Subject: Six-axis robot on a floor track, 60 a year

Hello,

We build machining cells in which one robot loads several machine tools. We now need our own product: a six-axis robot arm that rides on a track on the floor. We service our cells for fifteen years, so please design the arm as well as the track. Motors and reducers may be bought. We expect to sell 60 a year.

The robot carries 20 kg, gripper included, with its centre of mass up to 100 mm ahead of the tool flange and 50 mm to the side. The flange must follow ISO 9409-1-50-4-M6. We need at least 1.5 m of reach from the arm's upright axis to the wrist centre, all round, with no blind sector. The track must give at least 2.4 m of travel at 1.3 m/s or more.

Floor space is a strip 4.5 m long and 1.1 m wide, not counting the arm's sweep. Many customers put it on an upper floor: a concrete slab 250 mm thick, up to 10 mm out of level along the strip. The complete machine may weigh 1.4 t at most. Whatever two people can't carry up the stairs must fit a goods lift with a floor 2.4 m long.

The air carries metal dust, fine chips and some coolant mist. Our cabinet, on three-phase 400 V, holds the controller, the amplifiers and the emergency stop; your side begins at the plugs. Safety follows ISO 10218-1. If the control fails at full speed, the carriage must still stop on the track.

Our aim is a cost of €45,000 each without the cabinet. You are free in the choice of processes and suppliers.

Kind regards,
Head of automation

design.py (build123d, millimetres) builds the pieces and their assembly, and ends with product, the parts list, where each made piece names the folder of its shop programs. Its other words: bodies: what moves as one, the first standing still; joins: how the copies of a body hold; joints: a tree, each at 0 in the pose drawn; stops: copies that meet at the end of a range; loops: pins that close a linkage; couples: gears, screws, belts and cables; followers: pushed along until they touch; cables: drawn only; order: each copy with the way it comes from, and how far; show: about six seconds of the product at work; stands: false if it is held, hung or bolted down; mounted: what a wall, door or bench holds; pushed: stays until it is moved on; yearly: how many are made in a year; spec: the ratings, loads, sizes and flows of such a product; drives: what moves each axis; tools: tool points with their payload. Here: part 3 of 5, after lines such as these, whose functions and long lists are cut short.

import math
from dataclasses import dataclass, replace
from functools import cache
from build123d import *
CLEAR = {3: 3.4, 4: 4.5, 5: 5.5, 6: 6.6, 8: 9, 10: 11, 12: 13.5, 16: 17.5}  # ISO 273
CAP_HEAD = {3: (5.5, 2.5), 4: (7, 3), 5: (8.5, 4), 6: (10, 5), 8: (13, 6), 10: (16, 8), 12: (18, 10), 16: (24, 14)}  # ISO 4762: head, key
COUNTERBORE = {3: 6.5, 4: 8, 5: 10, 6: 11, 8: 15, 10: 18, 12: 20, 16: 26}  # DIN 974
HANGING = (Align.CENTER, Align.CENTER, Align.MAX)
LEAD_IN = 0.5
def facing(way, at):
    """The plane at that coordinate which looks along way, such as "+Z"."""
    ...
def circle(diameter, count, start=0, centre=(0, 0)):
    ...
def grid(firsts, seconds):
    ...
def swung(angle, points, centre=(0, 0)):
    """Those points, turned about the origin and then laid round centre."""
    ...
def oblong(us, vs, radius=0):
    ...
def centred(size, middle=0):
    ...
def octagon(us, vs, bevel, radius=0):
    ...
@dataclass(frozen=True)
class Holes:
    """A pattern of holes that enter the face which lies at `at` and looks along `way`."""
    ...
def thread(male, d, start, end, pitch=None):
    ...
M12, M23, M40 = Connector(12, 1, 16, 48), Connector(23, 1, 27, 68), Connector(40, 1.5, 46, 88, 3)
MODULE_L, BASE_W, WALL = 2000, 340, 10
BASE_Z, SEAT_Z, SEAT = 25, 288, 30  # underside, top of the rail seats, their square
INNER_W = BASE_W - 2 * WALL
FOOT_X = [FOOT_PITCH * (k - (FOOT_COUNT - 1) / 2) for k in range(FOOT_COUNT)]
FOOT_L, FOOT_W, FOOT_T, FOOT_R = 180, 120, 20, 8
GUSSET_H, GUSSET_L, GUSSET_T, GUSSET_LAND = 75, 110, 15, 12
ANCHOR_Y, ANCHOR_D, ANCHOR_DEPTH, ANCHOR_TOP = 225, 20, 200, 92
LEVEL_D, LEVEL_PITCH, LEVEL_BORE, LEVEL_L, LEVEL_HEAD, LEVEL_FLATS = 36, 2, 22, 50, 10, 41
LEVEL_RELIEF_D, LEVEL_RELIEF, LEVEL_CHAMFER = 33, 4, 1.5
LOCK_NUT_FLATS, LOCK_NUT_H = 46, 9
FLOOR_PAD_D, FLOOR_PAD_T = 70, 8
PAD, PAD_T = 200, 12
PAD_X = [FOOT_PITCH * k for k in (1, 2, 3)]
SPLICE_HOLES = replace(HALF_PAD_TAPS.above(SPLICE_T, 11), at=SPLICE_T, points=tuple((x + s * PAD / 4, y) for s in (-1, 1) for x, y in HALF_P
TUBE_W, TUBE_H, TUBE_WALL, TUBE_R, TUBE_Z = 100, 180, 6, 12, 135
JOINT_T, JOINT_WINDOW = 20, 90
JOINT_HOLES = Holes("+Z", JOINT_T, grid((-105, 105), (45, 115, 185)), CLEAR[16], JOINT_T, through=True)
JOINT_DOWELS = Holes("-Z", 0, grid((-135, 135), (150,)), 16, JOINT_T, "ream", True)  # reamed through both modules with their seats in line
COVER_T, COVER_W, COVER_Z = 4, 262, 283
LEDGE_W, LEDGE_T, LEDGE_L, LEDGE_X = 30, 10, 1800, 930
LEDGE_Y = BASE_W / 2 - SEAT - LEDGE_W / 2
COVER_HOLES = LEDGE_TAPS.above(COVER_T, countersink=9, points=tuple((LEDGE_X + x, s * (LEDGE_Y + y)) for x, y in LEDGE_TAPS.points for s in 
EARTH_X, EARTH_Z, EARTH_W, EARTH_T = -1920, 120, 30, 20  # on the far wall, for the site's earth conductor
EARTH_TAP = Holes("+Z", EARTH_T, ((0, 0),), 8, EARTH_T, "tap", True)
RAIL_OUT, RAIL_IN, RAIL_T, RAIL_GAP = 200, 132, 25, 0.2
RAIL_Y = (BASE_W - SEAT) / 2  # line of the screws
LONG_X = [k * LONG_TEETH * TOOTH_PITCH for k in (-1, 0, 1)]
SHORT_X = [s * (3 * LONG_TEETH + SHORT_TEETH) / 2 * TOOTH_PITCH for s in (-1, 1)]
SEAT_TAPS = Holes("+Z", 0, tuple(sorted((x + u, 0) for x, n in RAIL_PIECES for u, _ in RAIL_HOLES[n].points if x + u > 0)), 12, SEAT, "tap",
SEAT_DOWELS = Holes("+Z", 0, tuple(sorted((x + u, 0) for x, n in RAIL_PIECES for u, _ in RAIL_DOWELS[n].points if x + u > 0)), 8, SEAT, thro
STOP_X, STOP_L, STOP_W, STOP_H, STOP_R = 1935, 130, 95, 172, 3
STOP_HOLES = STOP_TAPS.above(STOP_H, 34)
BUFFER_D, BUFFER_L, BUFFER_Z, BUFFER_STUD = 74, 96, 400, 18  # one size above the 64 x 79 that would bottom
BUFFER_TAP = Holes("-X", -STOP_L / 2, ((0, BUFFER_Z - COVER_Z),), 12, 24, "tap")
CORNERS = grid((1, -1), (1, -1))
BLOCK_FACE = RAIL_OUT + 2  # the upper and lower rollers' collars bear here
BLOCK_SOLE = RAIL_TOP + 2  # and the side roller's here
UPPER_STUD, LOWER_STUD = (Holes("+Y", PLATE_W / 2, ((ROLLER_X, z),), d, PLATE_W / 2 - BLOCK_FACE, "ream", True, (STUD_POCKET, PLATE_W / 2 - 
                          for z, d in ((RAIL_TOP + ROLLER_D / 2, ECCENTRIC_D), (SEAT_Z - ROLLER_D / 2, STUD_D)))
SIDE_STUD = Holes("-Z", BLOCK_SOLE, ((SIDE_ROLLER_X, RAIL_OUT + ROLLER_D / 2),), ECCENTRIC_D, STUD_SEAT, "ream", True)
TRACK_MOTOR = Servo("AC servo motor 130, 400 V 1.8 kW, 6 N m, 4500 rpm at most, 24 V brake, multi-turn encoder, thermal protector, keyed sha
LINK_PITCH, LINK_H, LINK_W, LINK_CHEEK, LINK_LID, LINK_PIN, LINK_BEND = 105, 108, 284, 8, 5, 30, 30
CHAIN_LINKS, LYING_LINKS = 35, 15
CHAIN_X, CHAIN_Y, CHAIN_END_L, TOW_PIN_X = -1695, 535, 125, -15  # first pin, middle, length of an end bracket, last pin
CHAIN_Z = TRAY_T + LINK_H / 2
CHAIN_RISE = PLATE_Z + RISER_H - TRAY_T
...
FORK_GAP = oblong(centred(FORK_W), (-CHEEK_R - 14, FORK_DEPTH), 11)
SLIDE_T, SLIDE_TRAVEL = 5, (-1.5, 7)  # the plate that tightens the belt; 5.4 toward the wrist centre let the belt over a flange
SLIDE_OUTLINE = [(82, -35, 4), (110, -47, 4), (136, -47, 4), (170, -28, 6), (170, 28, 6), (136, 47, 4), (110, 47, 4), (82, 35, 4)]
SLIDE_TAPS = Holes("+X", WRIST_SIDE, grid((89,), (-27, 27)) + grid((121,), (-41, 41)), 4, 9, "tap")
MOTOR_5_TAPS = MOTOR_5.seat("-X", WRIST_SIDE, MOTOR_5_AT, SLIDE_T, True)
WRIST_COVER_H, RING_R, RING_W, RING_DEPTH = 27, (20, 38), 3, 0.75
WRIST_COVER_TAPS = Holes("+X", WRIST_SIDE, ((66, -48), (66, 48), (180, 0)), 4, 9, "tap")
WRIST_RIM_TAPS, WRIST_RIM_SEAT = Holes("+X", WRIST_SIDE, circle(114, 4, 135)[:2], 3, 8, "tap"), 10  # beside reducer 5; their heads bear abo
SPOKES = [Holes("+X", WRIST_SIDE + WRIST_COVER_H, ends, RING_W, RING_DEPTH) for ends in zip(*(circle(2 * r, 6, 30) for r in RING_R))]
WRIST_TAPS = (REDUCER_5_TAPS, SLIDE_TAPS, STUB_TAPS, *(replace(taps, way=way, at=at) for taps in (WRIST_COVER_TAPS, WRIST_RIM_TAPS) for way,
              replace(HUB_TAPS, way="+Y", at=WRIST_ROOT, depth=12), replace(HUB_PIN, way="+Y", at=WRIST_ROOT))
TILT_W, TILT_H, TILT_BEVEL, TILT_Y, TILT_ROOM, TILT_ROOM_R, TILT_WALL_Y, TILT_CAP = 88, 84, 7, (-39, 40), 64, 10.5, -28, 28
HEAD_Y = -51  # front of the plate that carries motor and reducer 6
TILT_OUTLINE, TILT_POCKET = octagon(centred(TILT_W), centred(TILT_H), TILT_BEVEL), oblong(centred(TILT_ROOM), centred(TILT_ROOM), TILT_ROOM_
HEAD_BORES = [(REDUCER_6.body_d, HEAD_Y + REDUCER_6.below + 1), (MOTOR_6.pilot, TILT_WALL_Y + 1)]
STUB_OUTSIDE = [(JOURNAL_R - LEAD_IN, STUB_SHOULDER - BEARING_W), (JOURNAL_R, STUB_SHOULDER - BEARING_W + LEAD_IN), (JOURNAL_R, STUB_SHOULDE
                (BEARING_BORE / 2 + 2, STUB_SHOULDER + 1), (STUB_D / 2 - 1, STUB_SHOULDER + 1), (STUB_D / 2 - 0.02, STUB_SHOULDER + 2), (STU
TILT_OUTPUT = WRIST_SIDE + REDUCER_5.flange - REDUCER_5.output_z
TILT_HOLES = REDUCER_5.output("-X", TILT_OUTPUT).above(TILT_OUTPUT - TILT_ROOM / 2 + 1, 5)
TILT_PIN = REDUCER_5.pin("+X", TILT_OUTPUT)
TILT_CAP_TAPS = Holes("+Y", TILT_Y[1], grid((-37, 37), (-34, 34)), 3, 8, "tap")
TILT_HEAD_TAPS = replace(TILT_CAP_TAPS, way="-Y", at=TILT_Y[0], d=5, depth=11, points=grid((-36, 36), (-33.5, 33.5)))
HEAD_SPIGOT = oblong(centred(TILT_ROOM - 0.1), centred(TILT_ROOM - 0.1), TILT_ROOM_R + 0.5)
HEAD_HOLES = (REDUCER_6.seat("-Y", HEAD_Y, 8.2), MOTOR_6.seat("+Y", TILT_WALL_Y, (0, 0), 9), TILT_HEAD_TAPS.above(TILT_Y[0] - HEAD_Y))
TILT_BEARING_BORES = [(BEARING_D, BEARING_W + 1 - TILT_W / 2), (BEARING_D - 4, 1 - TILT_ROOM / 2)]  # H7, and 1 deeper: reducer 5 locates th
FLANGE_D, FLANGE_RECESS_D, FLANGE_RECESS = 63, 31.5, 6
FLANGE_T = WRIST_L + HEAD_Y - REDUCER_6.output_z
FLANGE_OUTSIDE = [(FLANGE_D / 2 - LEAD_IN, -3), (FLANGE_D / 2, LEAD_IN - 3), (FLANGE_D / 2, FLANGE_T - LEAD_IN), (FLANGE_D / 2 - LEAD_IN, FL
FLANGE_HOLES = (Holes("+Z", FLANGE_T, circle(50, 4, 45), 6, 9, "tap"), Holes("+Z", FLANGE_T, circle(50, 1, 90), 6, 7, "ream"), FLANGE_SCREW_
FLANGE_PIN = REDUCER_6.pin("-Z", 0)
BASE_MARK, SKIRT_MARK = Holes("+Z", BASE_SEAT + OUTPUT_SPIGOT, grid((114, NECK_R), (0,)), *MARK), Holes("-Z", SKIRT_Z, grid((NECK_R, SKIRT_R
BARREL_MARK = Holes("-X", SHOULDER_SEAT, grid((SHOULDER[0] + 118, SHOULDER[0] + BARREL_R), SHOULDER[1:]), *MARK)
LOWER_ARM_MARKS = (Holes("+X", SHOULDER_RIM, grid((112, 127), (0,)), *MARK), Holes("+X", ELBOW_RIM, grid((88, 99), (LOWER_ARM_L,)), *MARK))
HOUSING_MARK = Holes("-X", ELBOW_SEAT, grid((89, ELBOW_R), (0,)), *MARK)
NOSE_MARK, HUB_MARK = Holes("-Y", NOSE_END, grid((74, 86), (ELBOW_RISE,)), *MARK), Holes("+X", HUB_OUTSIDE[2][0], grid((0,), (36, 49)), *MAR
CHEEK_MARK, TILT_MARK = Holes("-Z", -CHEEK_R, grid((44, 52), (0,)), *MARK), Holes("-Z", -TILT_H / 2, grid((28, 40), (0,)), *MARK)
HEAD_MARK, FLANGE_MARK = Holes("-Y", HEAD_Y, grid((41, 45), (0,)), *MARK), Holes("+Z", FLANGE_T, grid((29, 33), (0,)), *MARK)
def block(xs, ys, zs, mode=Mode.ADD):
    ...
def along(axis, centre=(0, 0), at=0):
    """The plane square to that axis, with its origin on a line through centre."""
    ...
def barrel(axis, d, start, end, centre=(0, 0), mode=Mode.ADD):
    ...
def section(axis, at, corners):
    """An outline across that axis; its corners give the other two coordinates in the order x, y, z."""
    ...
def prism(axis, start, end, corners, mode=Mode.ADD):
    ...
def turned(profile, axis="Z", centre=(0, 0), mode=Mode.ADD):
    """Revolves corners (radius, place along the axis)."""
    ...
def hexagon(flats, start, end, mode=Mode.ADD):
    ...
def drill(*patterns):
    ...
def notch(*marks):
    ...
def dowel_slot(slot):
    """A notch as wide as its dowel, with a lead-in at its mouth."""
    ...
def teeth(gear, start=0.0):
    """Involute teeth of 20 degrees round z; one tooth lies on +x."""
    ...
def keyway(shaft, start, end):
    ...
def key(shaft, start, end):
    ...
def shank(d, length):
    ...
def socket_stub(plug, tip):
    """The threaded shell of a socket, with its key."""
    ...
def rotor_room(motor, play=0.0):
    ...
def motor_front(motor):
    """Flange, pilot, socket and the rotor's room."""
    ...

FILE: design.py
@cache
def make_motor_stator(motor):
    """A square frame with its corners cut back for the driver, then a round neck and the resolver's cap."""
    square, length = centred(motor.square), motor.length
    corner = max(0.3 * motor.square + 1, motor.square - (motor.bolt_circle - CAP_HEAD[motor.screw][0] - 2) / math.sqrt(2))
    with BuildPart() as stator:
        prism("Z", -0.8 * length, -motor.flange, octagon(square, square, corner, 2))
        barrel("Z", 0.7 * motor.square, -0.86 * length, -0.8 * length)
        prism("Z", -length, -0.86 * length, oblong(centred(0.62 * motor.square), centred(0.96 * motor.square), motor.square / 12))
        chamfer(stator.edges().group_by(Axis.Z)[0], motor.square / 40)
        if motor is MOTOR_2:
            prism("X", square[0] - MOTOR_2_PANEL[2], square[0], oblong(*MOTOR_2_PANEL[:2], 4))
        if motor is MOTOR_6:
            with Locations(*MOTOR_6_LEADS):
                Cylinder(OUTLET_D / 2, OUTLET_L, align=HANGING)
        motor_front(motor)
    return stator.part


@cache
def make_track_motor_stator():
    r, length = TRACK_MOTOR.square / 2 - 4, TRACK_MOTOR.length
    with BuildPart() as stator:
        turned([(0, -TRACK_MOTOR.flange), (r, -TRACK_MOTOR.flange), (r, 12 - length), (r - 2, 11 - length), (r - 2, -length, 5), (0, -length)])
        motor_front(TRACK_MOTOR)
    return stator.part


@cache
def make_motor_rotor(motor):
    with BuildPart() as rotor:
        turned(rotor_room(motor))
        turned([(0, 0), (motor.shaft / 2, 0), (motor.shaft / 2, motor.shaft_length - LEAD_IN), (motor.shaft / 2 - LEAD_IN, motor.shaft_length), (0, motor.shaft_length)])
        key(motor.shaft, 0.4 * motor.shaft_length, motor.shaft_length - 2)
        if motor.end_screw:
            drill(shaft_tap(motor))
    return rotor.part


def shaft_tap(motor):
    return Holes("+Z", motor.shaft_length, ((0, 0),), motor.end_screw, 3 * motor.end_screw, "tap")


# ======== Reducers, gears and cable sleeves

def reducer_core(unit):
    """Diameter of the input shaft inside the unit."""
    return unit.bore + 8 if unit.bore else min(unit.input_d, 36)


@cache
def make_reducer_case(unit):
    body, top = (unit.body_d - PILOT_PLAY) / 2, unit.output_z - OUTPUT_SPIGOT - 1
    with BuildPart() as case:
        turned([(0, -unit.below), (body - 0.8, -unit.below), (body, 0.8 - unit.below), (body, 0), (unit.flange_d / 2, 0), (unit.flange_d / 2, unit.flange),
                (body, unit.flange), (body, top - 0.8), (body - 0.8, top), (0, top)])
        barrel("Z", unit.output_d + 0.2, 2, top, mode=Mode.SUBTRACT)
        barrel("Z", unit.output_d + 6.2, 2, 6.2, mode=Mode.SUBTRACT)  # race of the output bearing
        Hole(reducer_core(unit) / 2 + 0.1)
        drill(unit.seat("+Z", 0, 0).above(unit.flange))
    return case.part


@cache
def make_reducer_output(unit):
    r = (unit.output_d - PILOT_PLAY) / 2
    with BuildPart() as output:
        turned([(0, 2.1), (r + 3, 2.1), (r + 3, 6.1), (r, 6.1), (r, unit.output_z - LEAD_IN), (r - LEAD_IN, unit.output_z), (0, unit.output_z)])
        barrel("Z", reducer_core(unit) + 0.2, 0, unit.output_z if unit.bore else 6, mode=Mode.SUBTRACT)
        barrel("Z", reducer_core(unit) + 10.2, 0, 5.2, mode=Mode.SUBTRACT)
        drill(unit.output("+Z", unit.output_z), unit.pin("+Z", unit.output_z))
    return output.part


@cache
def make_reducer_input(unit):
    with BuildPart() as shaft:
        barrel("Z", reducer_core(unit), unit.input_z, unit.output_z - 1 if unit.bore else 5.5)
        barrel("Z", unit.input_d, unit.input_z, -unit.below - 0.4)
        barrel("Z", reducer_core(unit) + 10, 2.1, 5.1)  # eccentric or wave generator
        if unit.bore:
            Hole(unit.bore / 2)
            drill(unit.input(unit.input_z))
        elif unit.motor_shaft:
            barrel("Z", unit.motor_shaft, unit.input_z, 0, mode=Mode.SUBTRACT)
            keyway(unit.motor_shaft, unit.input_z, 0)
        else:
            key(unit.input_d, unit.input_z + 1, -unit.below - 2)
    return shaft.part


def wheel_holes(gear, unit):
    screws = unit.input(0)
    return replace(screws, way="+Z").above(gear.width, screws.d + 1)


def wheel_bore(gear, unit):
    return [(unit.input_d / 2 + LEAD_IN, 0), (unit.input_d / 2, LEAD_IN), (unit.input_d / 2, GEAR_SPIGOT), (unit.bore / 2 - 0.5, GEAR_SPIGOT), (unit.bore / 2 - 0.5, gear.width)]


def wheel(gear, unit):
    """It is centred on the reducer's hollow input and screwed to it."""
    with BuildPart() as blank:
        teeth(gear)
        turned([(0, 0), *wheel_bore(gear, unit), (0, gear.width)], mode=Mode.SUBTRACT)
        drill(wheel_holes(gear, unit))
    return blank.part


def pinion_length(motor):
    return motor.shaft_length + 1 - SHAFT_SHOULDER


def pinion(gear, motor):
    """It is keyed on the motor's shaft and drawn against its shoulder."""
    length, r = pinion_length(motor), motor.shaft / 2
    with BuildPart() as blank:
        teeth(gear, length - gear.width)
        barrel("Z", GEAR_HUB, 0, length)
        turned([(0, 0), (r + LEAD_IN, 0), (r, LEAD_IN), (r, length), (0, length)], mode=Mode.SUBTRACT)
        keyway(motor.shaft, 0, length)
    return blank.part


def sleeve_outside(size):
    outside, _, end, length, seat = size
    r, tip = (end + PRESS) / 2, SEAL_LEAD_INS[outside] / 2
    cone = (outside / 2 - tip) / math.tan(math.radians(SEAL_LEAD_ANGLE))
    return [(r - LEAD_IN, 0), (r, 1), (r, seat), (outside / 2, seat), (outside / 2, length - cone), (tip, length)]


def rounded_bore(d, start, end):
    """Corners of a bore whose two ends are rounded."""
    return [(d / 2, start, MOUTH_R), (d / 2, end, MOUTH_R)]


def sleeve(size):
    """It keeps the cables off a reducer's spinning bore, and out of its oil."""
    with BuildPart() as tube:
        turned([*sleeve_outside(size), *rounded_bore(size[1], size[3], 0)])
    return tube.part


@cache
def make_shaft_seal(size):
    """Its back lies on z = 0, and its lip leans up toward the oil."""
    shaft, rim, width = size[0] / 2, size[1] / 2 + 0.1, size[2]
    with BuildPart() as seal:
        turned([(shaft + 0.8, 0), (rim - LEAD_IN, 0), (rim, LEAD_IN), (rim, width), (rim - 1.5, width), (rim - 1.5, 1.5), (shaft + 2, 1.5), (shaft + 2, width - 1),
                (shaft + 0.6, width - 1), (shaft - 0.3, width - 2), (shaft + 0.8, 2)])
    return seal.part


@cache
def make_oil_plug(d):
    with BuildPart() as plug:
        turned([(0, 3), (9, 3), (9.5, 2.5), (9.5, 0), (d / 2, 0), *shank(d, 12)])
        hexagon(6, -4, 3, Mode.SUBTRACT)
    return plug.part


@cache
def make_turret_wheel():
    return wheel(WHEEL_1, REDUCER_1)


@cache
def make_elbow_wheel():
    return wheel(WHEEL_3, REDUCER_3)


@cache
def make_forearm_wheel():
    return wheel(WHEEL_4, REDUCER_4)


@cache
def make_turret_pinion():
    return pinion(PINION_1, MOTOR_1)


@cache
def make_elbow_pinion():
    return pinion(PINION_3, MOTOR_3)


@cache
def make_forearm_pinion():
    return pinion(PINION_4, MOTOR_4)


@cache
def make_turret_sleeve():
    return sleeve(SLEEVE_1)


@cache
def make_elbow_sleeve():
    return sleeve(SLEEVE_3)


@cache
def make_forearm_sleeve():
    return sleeve(SLEEVE_4)


# ======== Castings: each is a skin with its machining stock, less a cored room, less what is machined

def drafted(axis, parting, ends, corners, mode=Mode.ADD):
    """An outline on the parting, drawn out to each of the ends with draft."""
    for end in ends:
        face, way = section(axis, parting, corners).face(), along(axis).z_dir * math.copysign(1, end - parting)
        extrude(face if face.normal_at().dot(way) > 0 else -face, abs(end - parting), taper=DRAFT, mode=mode)


def faced(way, at, us=(-900, 900), vs=(-900, 900), height=40):
    """Takes off all that stands above a machined face."""
    spans = [us, vs]
    spans.insert("XYZ".index(way[1]), (at, at + (height if way[0] == "+" else -height)))
    block(*spans, Mode.SUBTRACT)


def bored(way, at, steps, centre=(0, 0)):
    """A stepped bore from a face, with a lead-in at its mouth; each step is a diameter and where its floor lies."""
    down, mouth = -1 if way[0] == "+" else 1, steps[0][0] / 2
    profile, level = [(0, at), (mouth + 0.3, at)], at + 0.3 * down
    for d, floor in steps:
        profile += [(d / 2, level), (d / 2, floor)]
        level = floor
    turned([*profile, (0, level)], way[1], centre, Mode.SUBTRACT)


def box_outline(low, inset=0):
    half, top = BOX_W / 2 - inset, BOX_H - inset
    return [(-half - 2, low), (half + 2, low), (half - 2, top - BOX_BEVEL, 6), (half - 2 - BOX_BEVEL, top, 6), (2 + BOX_BEVEL - half, top, 6), (2 - half, top - BOX_BEVEL, 6)]

def fin(thickness, corners):
    """An upright rib in the xz plane that thins toward its top."""
    low, high = min(c[1] for c in corners), max(c[1] for c in corners)
    thin = thickness / 2 - (high - low) * math.tan(math.radians(DRAFT))
    with BuildPart(mode=Mode.PRIVATE) as rib:
        prism("Y", -thickness, thickness, corners)
        prism("X", 0, 2 * TOE_R, [(-thickness / 2, low), (thickness / 2, low), (thin, high), (-thin, high)], Mode.INTERSECT)
    return rib.part


@cache
def arm_base_skin():
    top = BASE_SEAT + OUTPUT_SPIGOT + STOCK
    rib = fin(RIB_T, [(NECK_R - 8, DRUM_H - 4), (DRUM_R - 15, DRUM_H - 4), (DRUM_R - 17, DRUM_H + 8), (NECK_R - 8, BASE_SEAT)])
    gusset = fin(TOE_RIB + 2, [(DRUM_R - 20, TOE_H - 4), (TOE_R - 8, TOE_H - 4), (TOE_R - 10, TOE_H + 4), (DRUM_R - 20, DRUM_H - 2)])
    with BuildPart(mode=Mode.PRIVATE) as toe:
        drafted("Z", -STOCK, [TOE_H], oblong((DRUM_R - 30, TOE_R), centred(TOE_W), 8))
        with Locations(*[(0, y, 0) for y in centred(TOE_W - TOE_RIB - 7)]):
            add(gusset)
    with BuildPart() as skin:
        turned([(0, -STOCK), (DRUM_R + 1, -STOCK), (DRUM_R - 2, DRUM_H - 20), (DRUM_R - 12, DRUM_H), (NECK_R + 1, DRUM_H, 5), (NECK_R - 1, top), (0, top)])
        with Locations(*[Rot(0, 0, 360 * k / RIB_COUNT) for k in range(RIB_COUNT) if not 30 < 360 * k / RIB_COUNT < 150]):
            add(rib)
        with PolarLocations(0, len(ARM_FEET), -90):
            add(toe.part)
        prism("Y", 92, BOX_Y + 2 * STOCK, box_outline(-STOCK))
        prism("X", -BOX_W, BOX_W, [(BOX_Y + 5.5, -STOCK), (BOX_Y + 10, -STOCK), (BOX_Y + 10, BOX_H), (BOX_Y + 2, BOX_H)], Mode.SUBTRACT)  # draft
        drafted("Z", DRUM_H - 30, [POST_TOP], oblong(centred(POST_W), POST_Y, 6))
    return skin.part


@cache
def arm_base_room():
    inner, neck, roof = DRUM_R - BASE_WALL, NECK_R - BASE_WALL - 1, BASE_OUTPUT_HOLES.at
    with BuildPart() as room:
        turned([(0, -STOCK), (BASE_MOUTH_R, -STOCK), (BASE_MOUTH_R + 1, 22), (inner, 22, 6), (inner - 2, DRUM_H - BASE_WALL, 18), (neck, DRUM_H - BASE_WALL, 8), (neck - 1, roof, 8), (0, roof)])
        prism("Y", 92 + BASE_WALL, BOX_Y - 18, oblong(centred(BOX_W - 2 * BASE_WALL - 2), (BASE_WALL, BOX_H - BASE_WALL), 14))
        prism("Y", 60, BOX_Y - 18, oblong(centred(130), (40, BOX_H - BASE_WALL), 4))
        prism("Y", BOX_Y - 20, BOX_Y + 2 * STOCK, BOX_WINDOW)
    return room.part


@cache
def make_arm_base():
    skin, room = arm_base_skin(), arm_base_room()
    with BuildPart() as base:
        add(skin)
        add(room, mode=Mode.SUBTRACT)
        faced("-Z", 0)
        faced("+Z", BASE_SEAT + OUTPUT_SPIGOT)
        faced("+Y", BOX_Y)
        bored("+Z", BASE_SEAT + OUTPUT_SPIGOT, BASE_BORES)
        prism("Z", POST_SLOT_FLOOR, POST_TOP, POST_SLOT, Mode.SUBTRACT)
        drill(BASE_FEET, BASE_DOWEL_HOLE, BASE_OUTPUT_HOLES, BASE_OUTPUT_PIN, BOX_TAPS, STOP_AXLE_HOLE)
        dowel_slot(BASE_DOWEL_SLOT)
        notch(BASE_MARK)
    return base.part


@cache
def make_stop_pin():
    """Drawn about its axle; each heel lies flat in the post's slot at the end of the swing."""
    half, (heel,) = STOP_PIN_W / 2, swung(STOP_PIN_SWING, [STOP_PIN_HEEL])
    right = [(*heel, 3), (half, 24, 10), (half, STOP_PIN_L, 4)]
    with BuildPart() as pin:
        prism("Y", 0, STOP_PIN_T, [(0, STOP_PIN_HEEL[1] / math.cos(math.radians(STOP_PIN_SWING)), 20), *right, *((-x, z, r) for x, z, r in right[::-1])])
        barrel("Y", STOP_PIN_BORE, 0, STOP_PIN_T, mode=Mode.SUBTRACT)
    return pin.part


@cache
def make_damper(size):
    d, height, stud, length = size
    with BuildPart() as damper:
        turned([(0, height), (d / 2, height, 1.5), (d / 2, 0), (stud / 2, 0), *shank(stud, length)])
    return damper.part


@cache
def connector_box_casting():
    with BuildPart(mode=Mode.PRIVATE) as room:
        drafted("Y", BOX_Y - STOCK, [BOX_END], box_outline(18, BOX_WALL))
        barrel("Z", 2 * (BOX_ARC - BOX_WALL), 0, BOX_H, (0, BOX_END - BOX_ARC), Mode.INTERSECT)
        for x, z in BOX_TAPS.points:
            drafted("Y", BOX_END, [BOX_Y - STOCK], oblong(centred(44, x + math.copysign(10, x)), (-10, z + 14) if z < BOX_H / 2 else (z - 14, BOX_H + 10), 12), Mode.SUBTRACT)
        for point in POST_POINTS:
            turned([(0, BOARD_Y - 2), (5, BOARD_Y - 2), (6.5, BOX_END), (0, BOX_END)], "Y", point, Mode.SUBTRACT)
    with BuildPart() as shell:
        drafted("Y", BOX_Y - STOCK, [BOX_END + 1], box_outline(4))
        barrel("Z", 2 * BOX_ARC, 0, BOX_H, (0, BOX_END - BOX_ARC), Mode.INTERSECT)
        drafted("Y", BOX_END - 12, [BOX_END], oblong(*BUTTON_PAD, 12))
    return shell.part, room.part


@cache
def make_connector_box():
    skin, room = connector_box_casting()
    with BuildPart() as box:
        add(skin)
        add(room, mode=Mode.SUBTRACT)
        faced("-Y", BOX_Y + GASKET_GAP)
        for point in POST_POINTS:
            barrel("Y", 12, BOARD_Y - 3, BOARD_Y, point, Mode.SUBTRACT)
        drill(BOX_HOLES, *BOX_SOCKETS, *BOX_POSTS, BUTTON_TAPS)
    return box.part


def gasket(outside, window, taps):
    """A flat ring on the face that has those tapped holes."""
    with BuildPart() as sheet:
        prism(taps.way[1], taps.at, taps.at + GASKET_T, outside)
        prism(taps.way[1], taps.at, taps.at + GASKET_T, window, Mode.SUBTRACT)
        drill(taps.above(GASKET_T))
    return sheet.part


@cache
def make_box_gasket():
    return gasket(box_outline(4), BOX_WINDOW, BOX_TAPS)


@cache
def make_lid_gasket():
    return gasket(lid_outline(0), oblong(*REAR_WINDOW, 12), LID_TAPS)


@cache
def make_tilt_gasket():
    return gasket(TILT_OUTLINE, TILT_POCKET, TILT_CAP_TAPS)


@cache
def make_brake_button():
    """Its face lies sunk in a collar, so that only a fingertip lifts a brake."""
    r, face = BUTTON_FACE / 2, BUTTON_COLLAR - BUTTON_RECESS
    with BuildPart() as button:
        turned([(0, face), (r, face), (r, BUTTON_COLLAR), (BUTTON_HEAD / 2, BUTTON_COLLAR, 1), (BUTTON_HEAD / 2, 0), (BUTTON_TAPS.d / 2, 0), *shank(BUTTON_TAPS.d, BUTTON_L)])
    return button.part


@cache
def make_earth_lug():
    with BuildPart() as lug:
        barrel("Z", LUG_D, 0, LUG_T)
        block((0, LUG_D), centred(LUG_BARREL - 1), (0, LUG_T))
        barrel("X", LUG_BARREL, LUG_D - 2, LUG_L, (0, LUG_BARREL / 2 + 0.2))
        Hole(BOX_EARTH_TAP.d / 2 + 0.15)
    return lug.part


@cache
def make_brake_board():
    with BuildPart() as board:
        prism("Z", 0, BOARD_T, oblong(centred(BOARD_L), centred(BOARD_W)))
        drill(BOARD_HOLES)
    return board.part


@cache
def make_measuring_unit():
    with BuildPart() as case:
        prism("Z", 0, UNIT_EAR, oblong(centred(30), centred(UNIT_W + 26), 3))
        prism("Z", 0, UNIT_H, oblong(centred(UNIT_L), centred(UNIT_W), 3))
        for tip in UNIT_SOCKETS:
            socket_stub(M12, tip)
        drill(UNIT_HOLES)
    return case.part


@cache
def turret_skin():
    left, right = SHOULDER_SEAT - STOCK, SHOULDER_MOTOR_X + STOCK
    with BuildPart() as skin:
        turned([(0, SKIRT_Z - 2 * STOCK), (SKIRT_R - 5, SKIRT_Z - 2 * STOCK), (SKIRT_R, SKIRT_Z + 6), (SKIRT_R, 270), (SKIRT_R - 5, 298, 10), (SKIRT_R - 22, SKIRT_TOP + 1), (0, SKIRT_TOP + 1)])
        with BuildPart(mode=Mode.INTERSECT):
            drafted("X", 0, centred(2 * SKIRT_R + 2), oblong(centred(3 * SKIRT_R), (SKIRT_Z - 5.5, SKIRT_TOP)))
        drafted("X", 0, [-42, 158], oblong(centred(MOTOR_1.square + 12), (284, TURRET_TOP + 2 * STOCK), 6))
        turned([(0, left), (BARREL_R - 3, left), (BARREL_R, 0), (BARREL_R - 3, right), (0, right)], "X", SHOULDER)
        drafted("X", 0, [SHOULDER_SEAT + 6, SHOULDER_MOTOR_X - 2], TURRET_WEB)
        drafted("X", 0, TURRET_BLOCK_X[:1], [(y, z, 5) for y, z in TURRET_BLOCK])
        drafted("X", 0, centred(STOP_BOSS), oblong((SKIRT_R - 12, STOP_BUSH_TAP.at + STOCK), centred(STOP_BOSS, STOP_BUSH_TAP.points[0][1]), 5))
    return skin.part


@cache
def turret_room():
    (skirt, seat), (bore, _), (boss, _) = TURRET_BORES
    low, high = GEAR_ROOM
    with BuildPart() as room:
        turned([(0, SKIRT_Z - 2 * STOCK), (skirt / 2 - STOCK, SKIRT_Z - 2 * STOCK), (skirt / 2 - STOCK, seat - STOCK), (bore / 2 - STOCK, seat - STOCK), (bore / 2 - STOCK, low),
                (122, low, 4), (122, high + 1, 4), (boss / 2 - 2, high + 1), (boss / 2 - 3, high - 2), (0, high - 2)])
    return room.part


@cache
def shoulder_room():
    (bore, floor), pilot = SHOULDER_BORES[0], MOTOR_2.pilot / 2 - STOCK
    with BuildPart() as room:
        turned([(0, SHOULDER_SEAT - STOCK), (bore / 2 - STOCK, SHOULDER_SEAT - STOCK), (bore / 2 - STOCK - 2, floor - STOCK), (72, floor - STOCK), (70, -16), (pilot - 1, -12), (pilot - 2, 0),
                (pilot, SHOULDER_MOTOR_X + STOCK), (0, SHOULDER_MOTOR_X + STOCK)], "X", SHOULDER)
    return room.part


@cache
def make_turret():
    skin, rooms = turret_skin(), [turret_room(), shoulder_room()]
    with BuildPart() as turret:
        add(skin)
        add(rooms, mode=Mode.SUBTRACT)
        faced("-Z", SKIRT_Z)
        faced("+Z", TURRET_TOP, *TURRET_PAD, 2 * STOCK + 1)
        barrel("X", 2 * BARREL_R, SHOULDER_SEAT - STOCK, SHOULDER_SEAT, SHOULDER, Mode.SUBTRACT)
        barrel("X", 2 * BARREL_R, SHOULDER_MOTOR_X, SHOULDER_MOTOR_X + STOCK, SHOULDER, Mode.SUBTRACT)
        bored("-Z", SKIRT_Z, TURRET_BORES)
        bored("+Z", TURRET_TOP + 2 * STOCK + 1, [(SLEEVE_1[2], GEAR_ROOM[1] - 1)])
        bored("+Z", TURRET_TOP, MOTOR_1_BORES, MOTOR_1_AT)
        bored("-X", SHOULDER_SEAT, SHOULDER_BORES, SHOULDER)
        bored("+X", SHOULDER_MOTOR_X, MOTOR_2_BORES, SHOULDER)
        faced("+Y", STOP_BUSH_TAP.at)
        for cut in TURRET_BLOCK_CUTS:
            prism("X", *TURRET_BLOCK_X, cut, Mode.SUBTRACT)
        drill(*TURRET_TAPS, *TURRET_PORTS, SHOULDER_DUCTS, STOP_BUSH_TAP)
        notch(SKIRT_MARK, BARREL_MARK)
    return turret.part


def arm_section(z, half, inset):
    """Across the lower arm: widest at the parting, with a step along its front."""
    inside, face, h = ARM_INSIDE - inset, ARM_FACE + (inset or -STOCK), half - inset
    step = 0.78 * half - inset
    return section("Z", z, [(inside, 12 - h), (inside, h - 12), (inside - 10, h - 1), (ARM_PARTING, h), (face + 7, h - 2), (face, h - 8), (face, 14 - step), (face + 16, 1 - step),
                            (inset - 156, -step), (inset - 150, 1 - h), (ARM_PARTING, -h), (inside - 10, 1 - h)])


@cache
def lower_arm_skin():
    with BuildPart() as skin:
        loft([arm_section(z, half, 0) for z, half in ARM_ROWS], ruled=True)
        turned(SHOULDER_HUB, "X")
        turned(ELBOW_HUB, "X", ELBOW_AT)
        drafted("X", ARM_PARTING, [-152, -113], oblong((ARM_PAD, -60), ARM_PAD_Z, 4))
        for tap, d in DAMPER_SEATS:
            (x, z), side = tap.points[0], math.copysign(1, tap.at)
            drafted("X", ARM_PARTING, [ARM_PARTING - 3, x + d / 2], oblong(sorted((side * 54, tap.at + side * STOCK)), centred(d + 2, z), 3))
        for rim, ((d, floor), *_), centre in ARM_RECESSES:
            turned([(0, rim + STOCK), (d / 2 - STOCK, rim + STOCK), (d / 2 - STOCK - 1, floor + STOCK, 3), (0, floor + STOCK)], "X", centre, Mode.SUBTRACT)
    return skin.part


@cache
def lower_arm_room():
    with BuildPart() as room:
        loft([arm_section(z, half, ARM_WALL) for z, half in ARM_ROWS], ruled=True)
        for hub, output, mouth, centre in ((SHOULDER_HUB, SHOULDER_OUTPUT, SHOULDER_MOUTH, (0, 0)), (ELBOW_HUB, ELBOW_OUTPUT, ELBOW_MOUTH, ELBOW_AT)):
            barrel("X", 2 * hub[1][0], output - HUB_WALL, 0, centre, Mode.SUBTRACT)
            barrel("X", mouth, ARM_FACE - STOCK, output - HUB_WALL, centre)
        for window in ARM_WINDOWS:
            prism("X", ARM_FACE - STOCK, ARM_FACE + ARM_WALL + 2, oblong(*window, 16))
    return room.part


@cache
def make_lower_arm():
    skin, room = lower_arm_skin(), lower_arm_room()
    with BuildPart() as arm:
        add(skin)
        add(room, mode=Mode.SUBTRACT)
        faced("-X", ARM_FACE)
        faced("+X", SHOULDER_RIM)
        faced("+X", ELBOW_RIM, vs=centred(300, LOWER_ARM_L))
        for recess in ARM_RECESSES:
            bored("+X", *recess)
        for tap, d in DAMPER_SEATS:
            faced(tap.way, tap.at, centred(2 * d, tap.points[0][0]), centred(d + 3, tap.points[0][1]), 2 * STOCK)
        drill(*LOWER_ARM_HOLES, *SHOULDER_DAMPER_TAPS, *ELBOW_DAMPER_TAPS, ARM_TOOLING)
        for slot in LOWER_ARM_SLOTS:
            dowel_slot(slot)
        notch(*LOWER_ARM_MARKS)
    return arm.part


def cap_profile(d):
    return [(d / 2, 0), (d / 2, CAP_RIM - 1), (d / 2 - 1, CAP_RIM), (d / 2 - 12, CAP_RIM), (d / 2 - 18, CAP_RISE - 4), (d / 4 - 8, CAP_RISE)]


def cap_hollow(d):
    return [(d / 2 - 16, 0), (d / 2 - 22, CAP_RISE - 7)]


def cap_holes(d):
    return Holes("+Z", CAP_RIM, circle(d - 12, 4, 45), CLEAR[4], CAP_RIM, through=True)


def hub_cap(d):
    with BuildPart() as cap:
        turned([(0, CAP_RISE - 7), *cap_hollow(d)[::-1], *cap_profile(d), (0, CAP_RISE)])
        drill(cap_holes(d))
    return cap.part


@cache
def make_shoulder_cap():
    return hub_cap(SHOULDER_CAP_D)


@cache
def make_elbow_cap():
    return hub_cap(ELBOW_CAP_D)


@cache
def make_arm_cover():
    with BuildPart() as sheet:
        prism("X", ARM_FACE - GUARD_T, ARM_FACE, ARM_COVER)
        drill(ARM_COVER_TAPS.above(GUARD_T), ARM_COVER_TIES)
    return sheet.part


@cache
def make_cable_strap():
    with BuildPart() as sheet:
        prism("X", ARM_FACE - GUARD_T, ARM_FACE, CABLE_STRAP)
        drill(CABLE_STRAP_TAPS.above(GUARD_T))
    return sheet.part


@cache
def make_cable_guard():
    with BuildPart() as sheet:
        prism("X", ARM_FACE - GUARD_T, ARM_FACE, CABLE_GUARD)
        drill(CABLE_GUARD_TAPS.above(GUARD_T))
    return sheet.part


def housing_outline(inset=0):
    """Across the elbow housing; roof and floor fall away from the middle by the draft."""
    half, low, high = HOUSING_W / 2 - inset, HOUSING_Z[0] + inset, HOUSING_Z[1] - inset
    right = [(half - HOUSING_BEVEL, low, 5), (half, low + HOUSING_BEVEL, 5), (half, high - HOUSING_BEVEL, 5), (half - HOUSING_BEVEL, high, 5)]
    return [(0, low - 2), *right, (0, high + 2), *((-x, z, r) for x, z, r in right[::-1])]


@cache
def elbow_housing_skin():
    left, side = ELBOW_SEAT - STOCK, -HOUSING_W / 2
    with BuildPart() as skin:
        drafted("X", 0, [side, -side], oblong((HOUSING_Y[0] - 5, HOUSING_Y[1] + 5), (0, HOUSING_Z[1] + 10)))
        prism("Y", HOUSING_Y[0] - 5, HOUSING_Y[1] + 5, housing_outline(), Mode.INTERSECT)
        turned([(0, left), (ELBOW_R - 3, left), (ELBOW_R, 0), (0, 0)], "X")
        drafted("X", 0, [-20, STOCK], oblong(centred(LOBE, MOTOR_3_AT[0]), (MOTOR_3_AT[1] - LOBE / 2, HOUSING_Z[0] + 20), 16))
        turned([(0, -96), (36, -96, 6), (38, -70), (48, -68, 5), (50, -10), (0, -10)], "X", MOTOR_3_AT)
        drafted("X", 0, [-67], oblong((MOTOR_3_AT[0] - 30, -ELBOW_R / 2), (-20, HOUSING_Z[0] + 6), 4))
        drafted("X", 0, [CABLE_DOME[2]], oblong(*CABLE_DOME[:2], 24))
        for point in HOUSING_BOSSES.points:
            turned([(0, side + 2), (15, side + 2), (13, HOUSING_BOSSES.at), (0, HOUSING_BOSSES.at)], "X", point)
        drafted("X", side + 2, [HOUSING_LUG_X], HOUSING_LUG)
    return skin.part


@cache
def elbow_housing_room():
    (front, rear), ((y0, y1), (z0, z1), reach), wall = HOUSING_Y, CABLE_DOME, HOUSING_WALL
    with BuildPart() as room:
        prism("Y", front + HOUSING_RIM + 6, rear - HOUSING_RIM, housing_outline(wall))
        prism("Y", front - 2 * STOCK, 0, oblong(*FRONT_WINDOW, 12))
        prism("Y", 0, rear + 2 * STOCK, oblong(*REAR_WINDOW, 12))
        barrel("X", 2 * ELBOW_R - 12, ELBOW_SEAT, 0, mode=Mode.SUBTRACT)
        block(*HOUSING_LUG_BACKING, Mode.SUBTRACT)
        prism("X", 0, reach - wall, oblong((y0 + wall + 1, y1 - wall - 5), (z0 + wall + 1, z1 + 10), 16))
    return room.part


@cache
def elbow_gear_room():
    bore, floor = ELBOW_BORES[0]
    with BuildPart() as room:
        turned([(0, ELBOW_SEAT - STOCK), (bore / 2 - 2, ELBOW_SEAT - STOCK), (bore / 2 - 5, floor - STOCK, 4), (0, floor - STOCK)], "X")
        turned([(0, STOCK), (MOTOR_3.pilot / 2 - STOCK, STOCK), (MOTOR_3.pilot / 2 - STOCK, PINION_ROOM[1]),
                (PINION_3.tip + STOCK, PINION_ROOM[1]), (PINION_3.tip + STOCK, PINION_ROOM[0], 3), (0, PINION_ROOM[0])], "X", MOTOR_3_AT)
        barrel("X", 42, PINION_ROOM[0] + 1, floor - STOCK - 1, [2 / 3 * c for c in MOTOR_3_AT])  # where the teeth meet
    return room.part


@cache
def make_elbow_housing():
    skin, rooms = elbow_housing_skin(), [elbow_housing_room(), elbow_gear_room()]
    with BuildPart() as housing:
        add(skin)
        add(rooms, mode=Mode.SUBTRACT)
        faced("-Y", HOUSING_Y[0])
        faced("+Y", HOUSING_Y[1], vs=(LID_LOW - 1, 900))
        barrel("X", 2 * ELBOW_R, ELBOW_SEAT - STOCK, ELBOW_SEAT, mode=Mode.SUBTRACT)
        prism("X", 0, STOCK, LOBE_FACE, Mode.SUBTRACT)
        bored("-X", ELBOW_SEAT, [*ELBOW_BORES, (SLEEVE_3[2], 1)])
        bored("+X", 0, [(MOTOR_3.pilot, PINION_ROOM[1] - 1)], MOTOR_3_AT)
        drill(*HOUSING_TAPS, *HOUSING_PORTS)
        dowel_slot(HOUSING_DOWEL_SLOT)
        notch(HOUSING_MARK)
    return housing.part


def shell_bosses(taps, height, floor):
    """Screw wells of a printed cover that stands on those tapped holes."""
    for point in taps.points:
        barrel(taps.way[1], COUNTERBORE[taps.d] + 2 * SHELL, taps.at + GASKET_GAP, taps.at + height - 4, point)
    drill(taps.above(height, height - floor))


def lid_outline(inset):
    return octagon(centred(HOUSING_W - 2 * inset), (LID_LOW + inset, HOUSING_Z[1] - inset), HOUSING_BEVEL - inset / 2, 5)


@cache
def make_elbow_lid():
    rim, top = HOUSING_Y[1] + GASKET_GAP, HOUSING_Y[1] + LID_H
    with BuildPart() as lid:
        loft([section("Y", y, lid_outline(inset)) for y, inset in ((rim, 0), (top - 8, 0), (top, 8))], ruled=True)
        loft([section("Y", y, lid_outline(inset)) for y, inset in ((rim, SHELL), (top - 9, SHELL), (top - 5, SHELL + 4))], ruled=True, mode=Mode.SUBTRACT)
        shell_bosses(LID_TAPS, LID_H, 6)
    return lid.part


@cache
def make_motor_plate():
    with BuildPart() as plate:
        prism("Y", NOSE_Y, HOUSING_Y[0], MOTOR_PLATE)
        barrel("Y", MOTOR_4.pilot, NOSE_Y, HOUSING_Y[0], MOTOR_4_AT, Mode.SUBTRACT)
        bored("-Y", NOSE_Y, MOTOR_PLATE_BORES, FOREARM_AXIS)
        drill(*MOTOR_PLATE_HOLES)
    return plate.part


@cache
def nose_casting():
    ((front, seat), (bore, _)), (rear, floor) = NOSE_FRONT_BORES, NOSE_REAR_BORES[0]
    with BuildPart() as skin:
        drafted("Y", NOSE_Y + STOCK, [NOSE_Y - NOSE_FLANGE], octagon(centred(HOUSING_W + 2), NOSE_Z, HOUSING_BEVEL, 5))
        turned(NOSE_PROFILE, "Y", FOREARM_AXIS)
    with BuildPart() as room:
        turned([(0, NOSE_Y + STOCK), (rear / 2 - STOCK, NOSE_Y + STOCK), (rear / 2 - STOCK, floor + STOCK), (bore / 2 - STOCK, floor + STOCK), (bore / 2 - STOCK, seat - STOCK),
                (front / 2 - STOCK, seat - STOCK), (front / 2 - STOCK, NOSE_END - STOCK), (0, NOSE_END - STOCK)], "Y", FOREARM_AXIS)
    return skin.part, room.part


@cache
def make_nose():
    skin, room = nose_casting()
    with BuildPart() as nose:
        add(skin)
        add(room, mode=Mode.SUBTRACT)
        faced("+Y", NOSE_Y)
        faced("-Y", NOSE_END)
        bored("-Y", NOSE_END, NOSE_FRONT_BORES, FOREARM_AXIS)
        bored("+Y", NOSE_Y, NOSE_REAR_BORES, FOREARM_AXIS)
        drill(*NOSE_HOLES, NOSE_TOP_HOLES, *NOSE_PORTS)
        dowel_slot(NOSE_DOWEL_SLOT)
        notch(NOSE_MARK)
    return nose.part


@cache
def make_forearm_hub():
    with BuildPart() as hub:
        turned([(0, HUB_OUTSIDE[0][1]), *HUB_OUTSIDE, (0, HUB_L)])
        bored("-Z", HUB_OUTSIDE[0][1], [(REDUCER_4.output_d, 0)])
        bored("+Z", HUB_L, [(TUBE_SPIGOT_D, HUB_FLOOR), (SLEEVE_4[2], 0)])
        drill(HUB_TAPS, HUB_HOLES, HUB_PIN, HUB_OUTPUT_PIN)
        notch(HUB_MARK)
    return hub.part

def tube_end(face, inward):
    """Spigot and flange, from the tip inward."""
    spigot, flange = (TUBE_SPIGOT_D - PILOT_PLAY) / 2, TUBE_FLANGE_D / 2
    return [(r, face + inward * z) for r, z in ((spigot - LEAD_IN, -TUBE_SPIGOT), (spigot, LEAD_IN - TUBE_SPIGOT), (spigot, 0), (flange - 1, 0), (flange, 1), (flange, TUBE_FLANGE), (TUBE_D / 2, TUBE_FLANGE))]


@cache
def make_forearm_tube():
    with BuildPart() as tube:
        turned([(TUBE_BORE / 2, HUB_L - TUBE_SPIGOT), *tube_end(HUB_L, 1), *tube_end(TUBE_END, -1)[::-1], (TUBE_BORE / 2, TUBE_END + TUBE_SPIGOT)])
        drill(*TUBE_HOLES, *TUBE_PINS)
    return tube.part


def cheek(x, inset=0):
    """The wrist seen from the side: two rounds and their tangents."""
    lean = math.asin((CHEEK_R - ROOT_R) / BELT_SPAN)
    big, small = CHEEK_R - inset, ROOT_R - inset
    a, b = (big * math.sin(lean), big * math.cos(lean)), (BELT_SPAN + small * math.sin(lean), small * math.cos(lean))
    with BuildSketch(facing("+X", x), mode=Mode.PRIVATE) as side:
        with BuildLine():
            ThreePointArc(a, (-big, 0), (a[0], -a[1]))
            Line((a[0], -a[1]), (b[0], -b[1]))
            ThreePointArc((b[0], -b[1]), (BELT_SPAN + small, 0), b)
            Line(b, a)
        make_face()
    return side.sketch


@cache
def wrist_housing_skin():
    with BuildPart() as skin:
        extrude(cheek(0), WRIST_SIDE + 2 * STOCK, both=True)
        turned(WRIST_COLLAR, "Y")
        half, gap, throat, end = WRIST_SIDE + STOCK + 1, FORK_W / 2 - STOCK - 1, FORK_DEPTH - STOCK - 1, WRIST_ROOT + STOCK + 1
        with BuildPart(mode=Mode.INTERSECT):
            drafted("Z", 0, [-CHEEK_R - 2, CHEEK_R + 2], [(-half, -70), (-gap, -70), (-gap, throat, 8), (gap, throat, 8), (gap, -70), (half, -70), (half, end), (-half, end)])
    return skin.part


@cache
def wrist_housing_room():
    with BuildPart() as room:
        prism("X", *centred(2 * WRIST_SIDE + 60), oblong((BELT_SPAN - MOTOR_5.square / 2 - SLIDE_TRAVEL[1] - 2, BELT_SPAN + MOTOR_5_ROOM / 2), centred(MOTOR_5_ROOM), 6))
        barrel("Y", WRIST_THROAT, BELT_SPAN, WRIST_ROOT + 30)
    return room.part


@cache
def make_wrist_housing():
    skin, room = wrist_housing_skin(), wrist_housing_room()
    with BuildPart() as fork:
        add(skin)
        add(room, mode=Mode.SUBTRACT)
        faced("+X", WRIST_SIDE)
        faced("-X", -WRIST_SIDE)
        faced("+Y", WRIST_ROOT)
        prism("Z", -CHEEK_R - 1, CHEEK_R + 1, FORK_GAP, Mode.SUBTRACT)
        bored("+X", WRIST_SIDE, [(REDUCER_5.body_d, FORK_W / 2)])
        bored("-X", -WRIST_SIDE, [(STUB_D, -FORK_W / 2)])
        bored("+Y", WRIST_ROOT, [(TUBE_SPIGOT_D, WRIST_ROOT - TUBE_SPIGOT - 1)])
        drill(*WRIST_TAPS)
        notch(CHEEK_MARK)
    return fork.part


@cache
def make_wrist_cover():
    x, top = WRIST_SIDE + GASKET_GAP, WRIST_SIDE + WRIST_COVER_H
    with BuildPart() as cover:
        loft([cheek(x, 1), cheek(top - 12, 2), cheek(top, 12)], ruled=True)
        with BuildPart(mode=Mode.SUBTRACT):
            loft([cheek(x, 1 + SHELL), cheek(top - 13, 2 + SHELL), cheek(top - SHELL, 11 + SHELL)], ruled=True)
            for point in WRIST_COVER_TAPS.points:
                block((x, top), *(centred(14, c) for c in point), Mode.SUBTRACT)
            for point in WRIST_RIM_TAPS.points:
                barrel("X", 16, x, top, point, Mode.SUBTRACT)
            barrel("X", REDUCER_5.flange_d + 1, x, WRIST_SIDE + REDUCER_5.flange + 0.5)
        drill(WRIST_COVER_TAPS.above(WRIST_COVER_H, WRIST_COVER_H - 8), WRIST_RIM_TAPS.above(WRIST_COVER_H, counterbore=(10, WRIST_COVER_H - WRIST_RIM_SEAT)))
        for r in RING_R:
            turned(oblong(centred(RING_W, r), (top - RING_DEPTH, top)), "X", mode=Mode.SUBTRACT)
        notch(*SPOKES)
    return cover.part


@cache
def make_wrist_gasket():
    with BuildPart() as sheet:
        extrude(cheek(WRIST_SIDE, 1), GASKET_T, dir=(1, 0, 0))
        extrude(cheek(WRIST_SIDE, 6.5), GASKET_T, dir=(1, 0, 0), mode=Mode.SUBTRACT)
        for point in WRIST_COVER_TAPS.points:
            barrel("X", 14, WRIST_SIDE, WRIST_SIDE + GASKET_T, point)
        drill(WRIST_COVER_TAPS.above(GASKET_T), WRIST_RIM_TAPS.above(GASKET_T))
    return sheet.part


@cache
def make_motor_slide():
    with BuildPart() as plate:
        prism("X", WRIST_SIDE, WRIST_SIDE + SLIDE_T, SLIDE_OUTLINE)
        with BuildSketch(facing("+X", WRIST_SIDE)):
            with Locations(MOTOR_5_AT):
                Circle(MOTOR_5.pilot / 2 + 0.15)
            with Locations(*SLIDE_TAPS.points), Locations((sum(SLIDE_TRAVEL) / 2, 0)):
                SlotCenterToCenter(SLIDE_TRAVEL[1] - SLIDE_TRAVEL[0], CLEAR[SLIDE_TAPS.d])
        extrude(amount=SLIDE_T, mode=Mode.SUBTRACT)
        drill(MOTOR_5_TAPS)
    return plate.part


@cache
def make_pulley():
    with BuildPart() as pulley:
        with BuildSketch():
            Circle(PULLEY_R - 0.38)
            with PolarLocations(PULLEY_R - 0.66, PULLEY_TEETH):
                Circle(1, mode=Mode.SUBTRACT)
        extrude(amount=PULLEY_L)
        for z in (0, PULLEY_L - 1.2):
            barrel("Z", 2 * PULLEY_R + 4, z, z + 1.2)
        Hole(MOTOR_5.shaft / 2)
        keyway(MOTOR_5.shaft, 0, PULLEY_L)
        drill(PULLEY_TAP)
    return pulley.part


@cache
def make_belt():
    turns = [2 * math.pi * k / PULLEY_TEETH for k in range(PULLEY_TEETH)]
    r = PULLEY_R - 0.6
    cogs = [(r * math.cos(t) + BELT_SPAN * (math.cos(t) > 0), r * math.sin(t)) for t in turns]
    cogs += grid([(k + 0.5) * BELT_PITCH for k in range((BELT_TEETH - PULLEY_TEETH) // 2)], (-r, r))
    with BuildPart() as belt:
        with BuildSketch():
            with Locations((BELT_SPAN / 2, 0)):
                SlotCenterToCenter(BELT_SPAN, 2 * (PULLEY_R + 0.8))
                SlotCenterToCenter(BELT_SPAN, 2 * (PULLEY_R - 0.38), mode=Mode.SUBTRACT)
            with Locations(*cogs):
                Circle(0.85)
        extrude(amount=BELT_W / 2, both=True)
    return belt.part


@cache
def make_wrist_stub():
    """A hollow axle for the tilt housing's bearing; the cable of axis 6 runs through it."""
    with BuildPart() as stub:
        turned([*STUB_OUTSIDE, *rounded_bore(STUB_BORE, STUB_FLANGE, STUB_OUTSIDE[0][1])])
        drill(STUB_HOLES)
    return stub.part


@cache
def make_tilt_housing():
    with BuildPart() as housing:
        prism("Y", *TILT_Y, TILT_OUTLINE)
        prism("Y", *TILT_Y, TILT_POCKET, Mode.SUBTRACT)
        bored("+X", TILT_W / 2, [(REDUCER_5.output_d, TILT_OUTPUT)])
        bored("-X", -TILT_W / 2, TILT_BEARING_BORES)
        drill(TILT_HOLES, TILT_PIN, TILT_CAP_TAPS, TILT_HEAD_TAPS)
        notch(TILT_MARK)
    return housing.part


@cache
def make_tilt_head():
    with BuildPart() as head:
        prism("Y", HEAD_Y, TILT_Y[0], TILT_OUTLINE)
        prism("Y", TILT_Y[0], TILT_WALL_Y, HEAD_SPIGOT)
        bored("-Y", HEAD_Y, HEAD_BORES)
        drill(*HEAD_HOLES)
        notch(HEAD_MARK)
    return head.part


@cache
def make_tilt_cap():
    y = TILT_Y[1]

    def across(at, inset):
        return section("Y", at, octagon(centred(TILT_W - 2 * inset), centred(TILT_H - 2 * inset), TILT_BEVEL))

    with BuildPart() as cap:
        loft([across(y + GASKET_GAP, 0), across(y + TILT_CAP - 6, 1), across(y + TILT_CAP, 6)], ruled=True)
        prism("Y", y, y + TILT_CAP - SHELL, TILT_POCKET, Mode.SUBTRACT)
        for x, z in TILT_CAP_TAPS.points:  # a notch for each screw's head
            prism("Y", y + 6, y + TILT_CAP, oblong(centred(20, x + math.copysign(6, x)), centred(20, z + math.copysign(6, z)), 4), Mode.SUBTRACT)
        drill(TILT_CAP_TAPS.above(6))
    return cap.part


@cache
def make_tool_flange():
    with BuildPart() as flange:
        turned([(0, FLANGE_OUTSIDE[0][1]), *FLANGE_OUTSIDE, (0, FLANGE_T)])
        bored("-Z", FLANGE_OUTSIDE[0][1], [(REDUCER_6.output_d, 0)])
        bored("+Z", FLANGE_T, [(FLANGE_RECESS_D, FLANGE_T - FLANGE_RECESS)])
        drill(*FLANGE_HOLES, FLANGE_PIN)
        notch(FLANGE_MARK)
    return flange.part


# ======== Parts list: what each piece is, the body that carries it, and where its copies stand
# Every screw and nut without a lock nut or nylon insert is set with medium thread locker

PIECES, PLACES, BODIES = {}, {}, {"frame": []}
S235, C45, GEAR_STEEL, IRON, A356, ALUMINIUM = "mild steel S235", "steel C45", "case-hardening steel 16MnCr5", "cast iron", "aluminium A356", "aluminium 6061-T6"
RED, CRIMSON, ORANGE, GREEN, WHITE, BLACK = "#8e2c22 paint", "#a5222f paint", "#ff3c10 paint", "#46f01e paint", "#ececec paint", "#0c0c0c paint"
SHEET_ALUMINIUM, TEMPERED_STEEL, RUBBER = "aluminium 5052-H32", "alloy steel 42CrMo4", "rubber"
HERE, FLIP = [Location()], Rot(180, 0, 0)
SLAB = Pos(0, 0, ANCHOR_DEPTH)  # top of the concrete, from which all heights count; the anchors reach down to z = 0


def copies(*names):
    return [f"{name}-{k + 1}" for name in names for k in range(len(PLACES[name]))]


def listed(name, body, places, entry):
    PIECES[name], PLACES[name] = entry, [SLAB * place for place in places]
    for k, copy in enumerate(copies(name)):
        BODIES.setdefault(body if isinstance(body, str) else body[k], []).append(copy)


def made(name, body, material, finish, places, **more):
    listed(name, body, places, {"folder": name.lower().replace(" ", "_"), "material": material, "finish": finish, **more})


def bought(name, body, sold_as, material, finish, grams, places, **more):
    listed(name, body, places, {"bought": sold_as, "material": material, "finish": finish, "grams": grams, **more})


def standard(name, body, size, places, **more):
    listed(name, body, places, {"bought": size, **more})


def within(frames, places):
    return [frame * place for frame in frames for place in places]


def socket_threads(motor):
    return [plug.coupling(True, tip) for plug, tip in MOTOR_SOCKETS[motor]]


def chain_bends(travel):
    """How far each link is bent against the one before: the loop is shifted and opened until the last pin meets the carriage."""
    start, bend = LYING_LINKS, LINK_BEND
    for _ in range(60):
        headings = [min(max((k - start) * bend, 0), 180) for k in range(CHAIN_LINKS)]
        run, rise = (LINK_PITCH * sum(part(math.radians(heading)) for heading in headings) for part in (math.cos, math.sin))
        start += (TOW_PIN_X + travel - CHAIN_X - run) / (2 * LINK_PITCH)
        bend *= rise / CHAIN_RISE
    return [after - before for before, after in zip([0, *headings], headings)]


def chain_places(bends):
    """Each link from the fixed end on."""
    pin, places = Pos(CHAIN_X, CHAIN_Y, CHAIN_Z), []
    for bend in bends:
        places.append(pin * Rot(0, -bend, 0))
        pin = places[-1] * Pos(LINK_PITCH, 0, 0)
    return places


# ---- Base
ENDS = [Rot(0, 0, 0), Rot(0, 0, 180)]  # also the two sides of a station along the track
ON_WALL = Pos(0, BASE_W / 2, BASE_Z) * Rot(0, 0, 180) * Rot(90, 0, 0)
ACROSS = Pos(0, 0, BASE_Z) * Plane.YZ.location
STATIONS = within(ENDS, [Pos(x, 0, 0) for x in FOOT_X if x > 0])
FEET = within(within(STATIONS, ENDS), [Pos(0, ANCHOR_Y, 0)])
STOPS = within(ENDS, [Pos(STOP_X, 0, COVER_Z)])
SEATS = within(ENDS, [Pos(0, y, SEAT_Z) for y in (RAIL_Y, -RAIL_Y)])
SPLICES = within(ENDS, [ON_WALL * Pos(0, 0, PAD_T)])
COVERS = within(ENDS, [Pos(0, 0, COVER_Z)])
EARTH = [Pos(EARTH_X, 0, EARTH_Z - BASE_Z) * ON_WALL]
LEVEL_TOP = FLOOR_PAD_T + LEVEL_L + LEVEL_HEAD
made("Side plate", "frame", S235, RED, within(ENDS, [Pos(0, y, BASE_Z) * Rot(90, 0, 0) for y in (BASE_W / 2, -INNER_W / 2)]))
made("Cross tube", "frame", S235, RED, within(STATIONS, [Pos(0, 0, TUBE_Z)]))
made("End plate", "frame", S235, RED, within(ENDS, [Pos(MODULE_L, 0, 0) * ACROSS]))
made("Joint plate", "frame", S235, RED, within(ENDS, [ACROSS]))
made("Rail seat", "frame", S235, RED, SEATS)
made("End rail seat", "frame", S235, RED, SEATS)
made("Cover ledge", "frame", S235, RED, within(ENDS, [Pos(LEDGE_X, 0, COVER_Z) * side * Pos(0, LEDGE_Y, 0) for side in ENDS]))
made("Stop seat", "frame", S235, RED, STOPS)
made("Wall pad", "frame", S235, RED, within(ENDS, [Pos(x, 0, 0) * side * ON_WALL for x in PAD_X for side in ENDS]))
made("Half pad", "frame", S235, RED, within(ENDS, [Pos(PAD / 4, 0, 0) * side * ON_WALL for side in ENDS]))
made("Foot plate", "frame", S235, RED, within(FEET, [Pos(0, 0, BASE_Z)]), threads=[thread(False, LEVEL_D, (0, 0, 0), (0, 0, FOOT_T), LEVEL_PITCH)])
made("Gusset", "frame", S235, RED, within(FEET, [Pos(x, BASE_W / 2 - ANCHOR_Y, FOOT_T) * ACROSS for x in (-FOOT_L / 2, FOOT_L / 2 - GUSSET_T)]))
made("Switch cam", "frame", S235, RED, [Pos(x, BASE_W / 2 + PAD_T, z) for x, z in zip(CAM_X, SWITCH_Z)])
made("Earth boss", "frame", S235, RED, EARTH)
standard("Earth washer", "frame", "ISO7089 M8", within(EARTH, EARTH_TAP.places()))
standard("Earth screw", "frame", "ISO4762 M8x16", within(EARTH, EARTH_TAP.places(1.6)))
standard("Joint dowel", "frame", "ISO2338 16x40", within([ACROSS], JOINT_DOWELS.places(-JOINT_T)))
standard("Joint screw", "frame", "ISO4762 M16x60", within([ACROSS], JOINT_HOLES.places()))
standard("Joint nut", "frame", "ISO4032 M16", within([ENDS[1] * ACROSS], JOINT_HOLES.places()))
made("Splice plate", "frame", S235, RED, SPLICES)
standard("Splice screw", "frame", "ISO4762 M10x20", within(SPLICES, SPLICE_HOLES.places()), finish="blackened steel")
made("Floor pad", "frame", S235, "zinc steel", FEET)
made("Levelling bolt", "frame", C45, "blackened steel", within(FEET, [Pos(0, 0, FLOOR_PAD_T)]), threads=[thread(True, LEVEL_D, (0, 0, 0), (0, 0, LEVEL_L - LEVEL_RELIEF), LEVEL_PITCH)])
bought("Lock nut", "frame", "thin hexagon lock nut DIN 80705 M36x2", "steel", "zinc steel", 60, within(FEET, [Pos(0, 0, BASE_Z + FOOT_T)]), threads=[thread(False, LEVEL_D, (0, 0, 0), (0, 0, LOCK_NUT_H), LEVEL_PITCH)])
bought("Anchor", "frame", "chemical anchor stud M20x290 with flared foot", "steel", "grey steel", 1100, FEET, threads=[thread(True, ANCHOR_D, (0, 0, ANCHOR_TOP), (0, 0, 0))])
standard("Anchor washer", "frame", "ISO7089 M20", within(FEET, [Pos(0, 0, LEVEL_TOP)]))
standard("Anchor nut", "frame", "ISO4032 M20", within(FEET, [Pos(0, 0, LEVEL_TOP + 3)]), finish="grey steel")
made("Long rack rail", "frame", C45, "bright steel", [Pos(x, -RAIL_Y, SEAT_Z) * ENDS[1] for x in LONG_X])
made("Short rack rail", "frame", C45, "bright steel", [Pos(x, -RAIL_Y, SEAT_Z) * ENDS[1] for x in SHORT_X])
made("Long plain rail", "frame", C45, "bright steel", [Pos(x, RAIL_Y, SEAT_Z) for x in LONG_X])
made("Short plain rail", "frame", C45, "bright steel", [Pos(x, RAIL_Y, SEAT_Z) for x in SHORT_X])
standard("Rail screw", "frame", "ISO4762 M12x35", within(SEATS, SEAT_TAPS.above(RAIL_T, 13).places()), finish="blackened steel")
bought("Rail dowel", "frame", "slotted spring pin ISO 8752, 8 x 40", "spring steel", "blackened steel", 9, within(SEATS, SEAT_DOWELS.places(-20)))
made("Centre cover", "frame", S235, ORANGE, COVERS)
standard("Cover screw", "frame", "ISO10642 M4x12", within(COVERS, COVER_HOLES.places()), finish=ORANGE)
made("Stop block", "frame", S235, CRIMSON, STOPS)
standard("Stop screw", "frame", "ISO4762 M16x160 12.9", within(STOPS, STOP_HOLES.places()), finish="blackened steel")
bought("Buffer", "frame", "elastomer end buffer 74 x 96, stroke 76, 1370 J, with screw M12", "TPE", "#8a8420 rubber", 290, within(STOPS, BUFFER_TAP.places()), threads=[thread(True, BUFFER_TAP.d, (0, 0, 0), (0, 0, -BUFFER_STUD))])

# ---- Carriage
UPPER_ROLLERS, LOWER_ROLLERS = ([Plane((sx * x, sy * BLOCK_FACE, z), z_dir=(0, sy, 0)).location for sx, sy in CORNERS for x, z in stud.points] for stud in (UPPER_STUD, LOWER_STUD))
SET_ROLLERS = UPPER_ROLLERS + [Pos(sx * x, sy * y, BLOCK_SOLE) for sx, sy in CORNERS for x, y in SIDE_STUD.points]
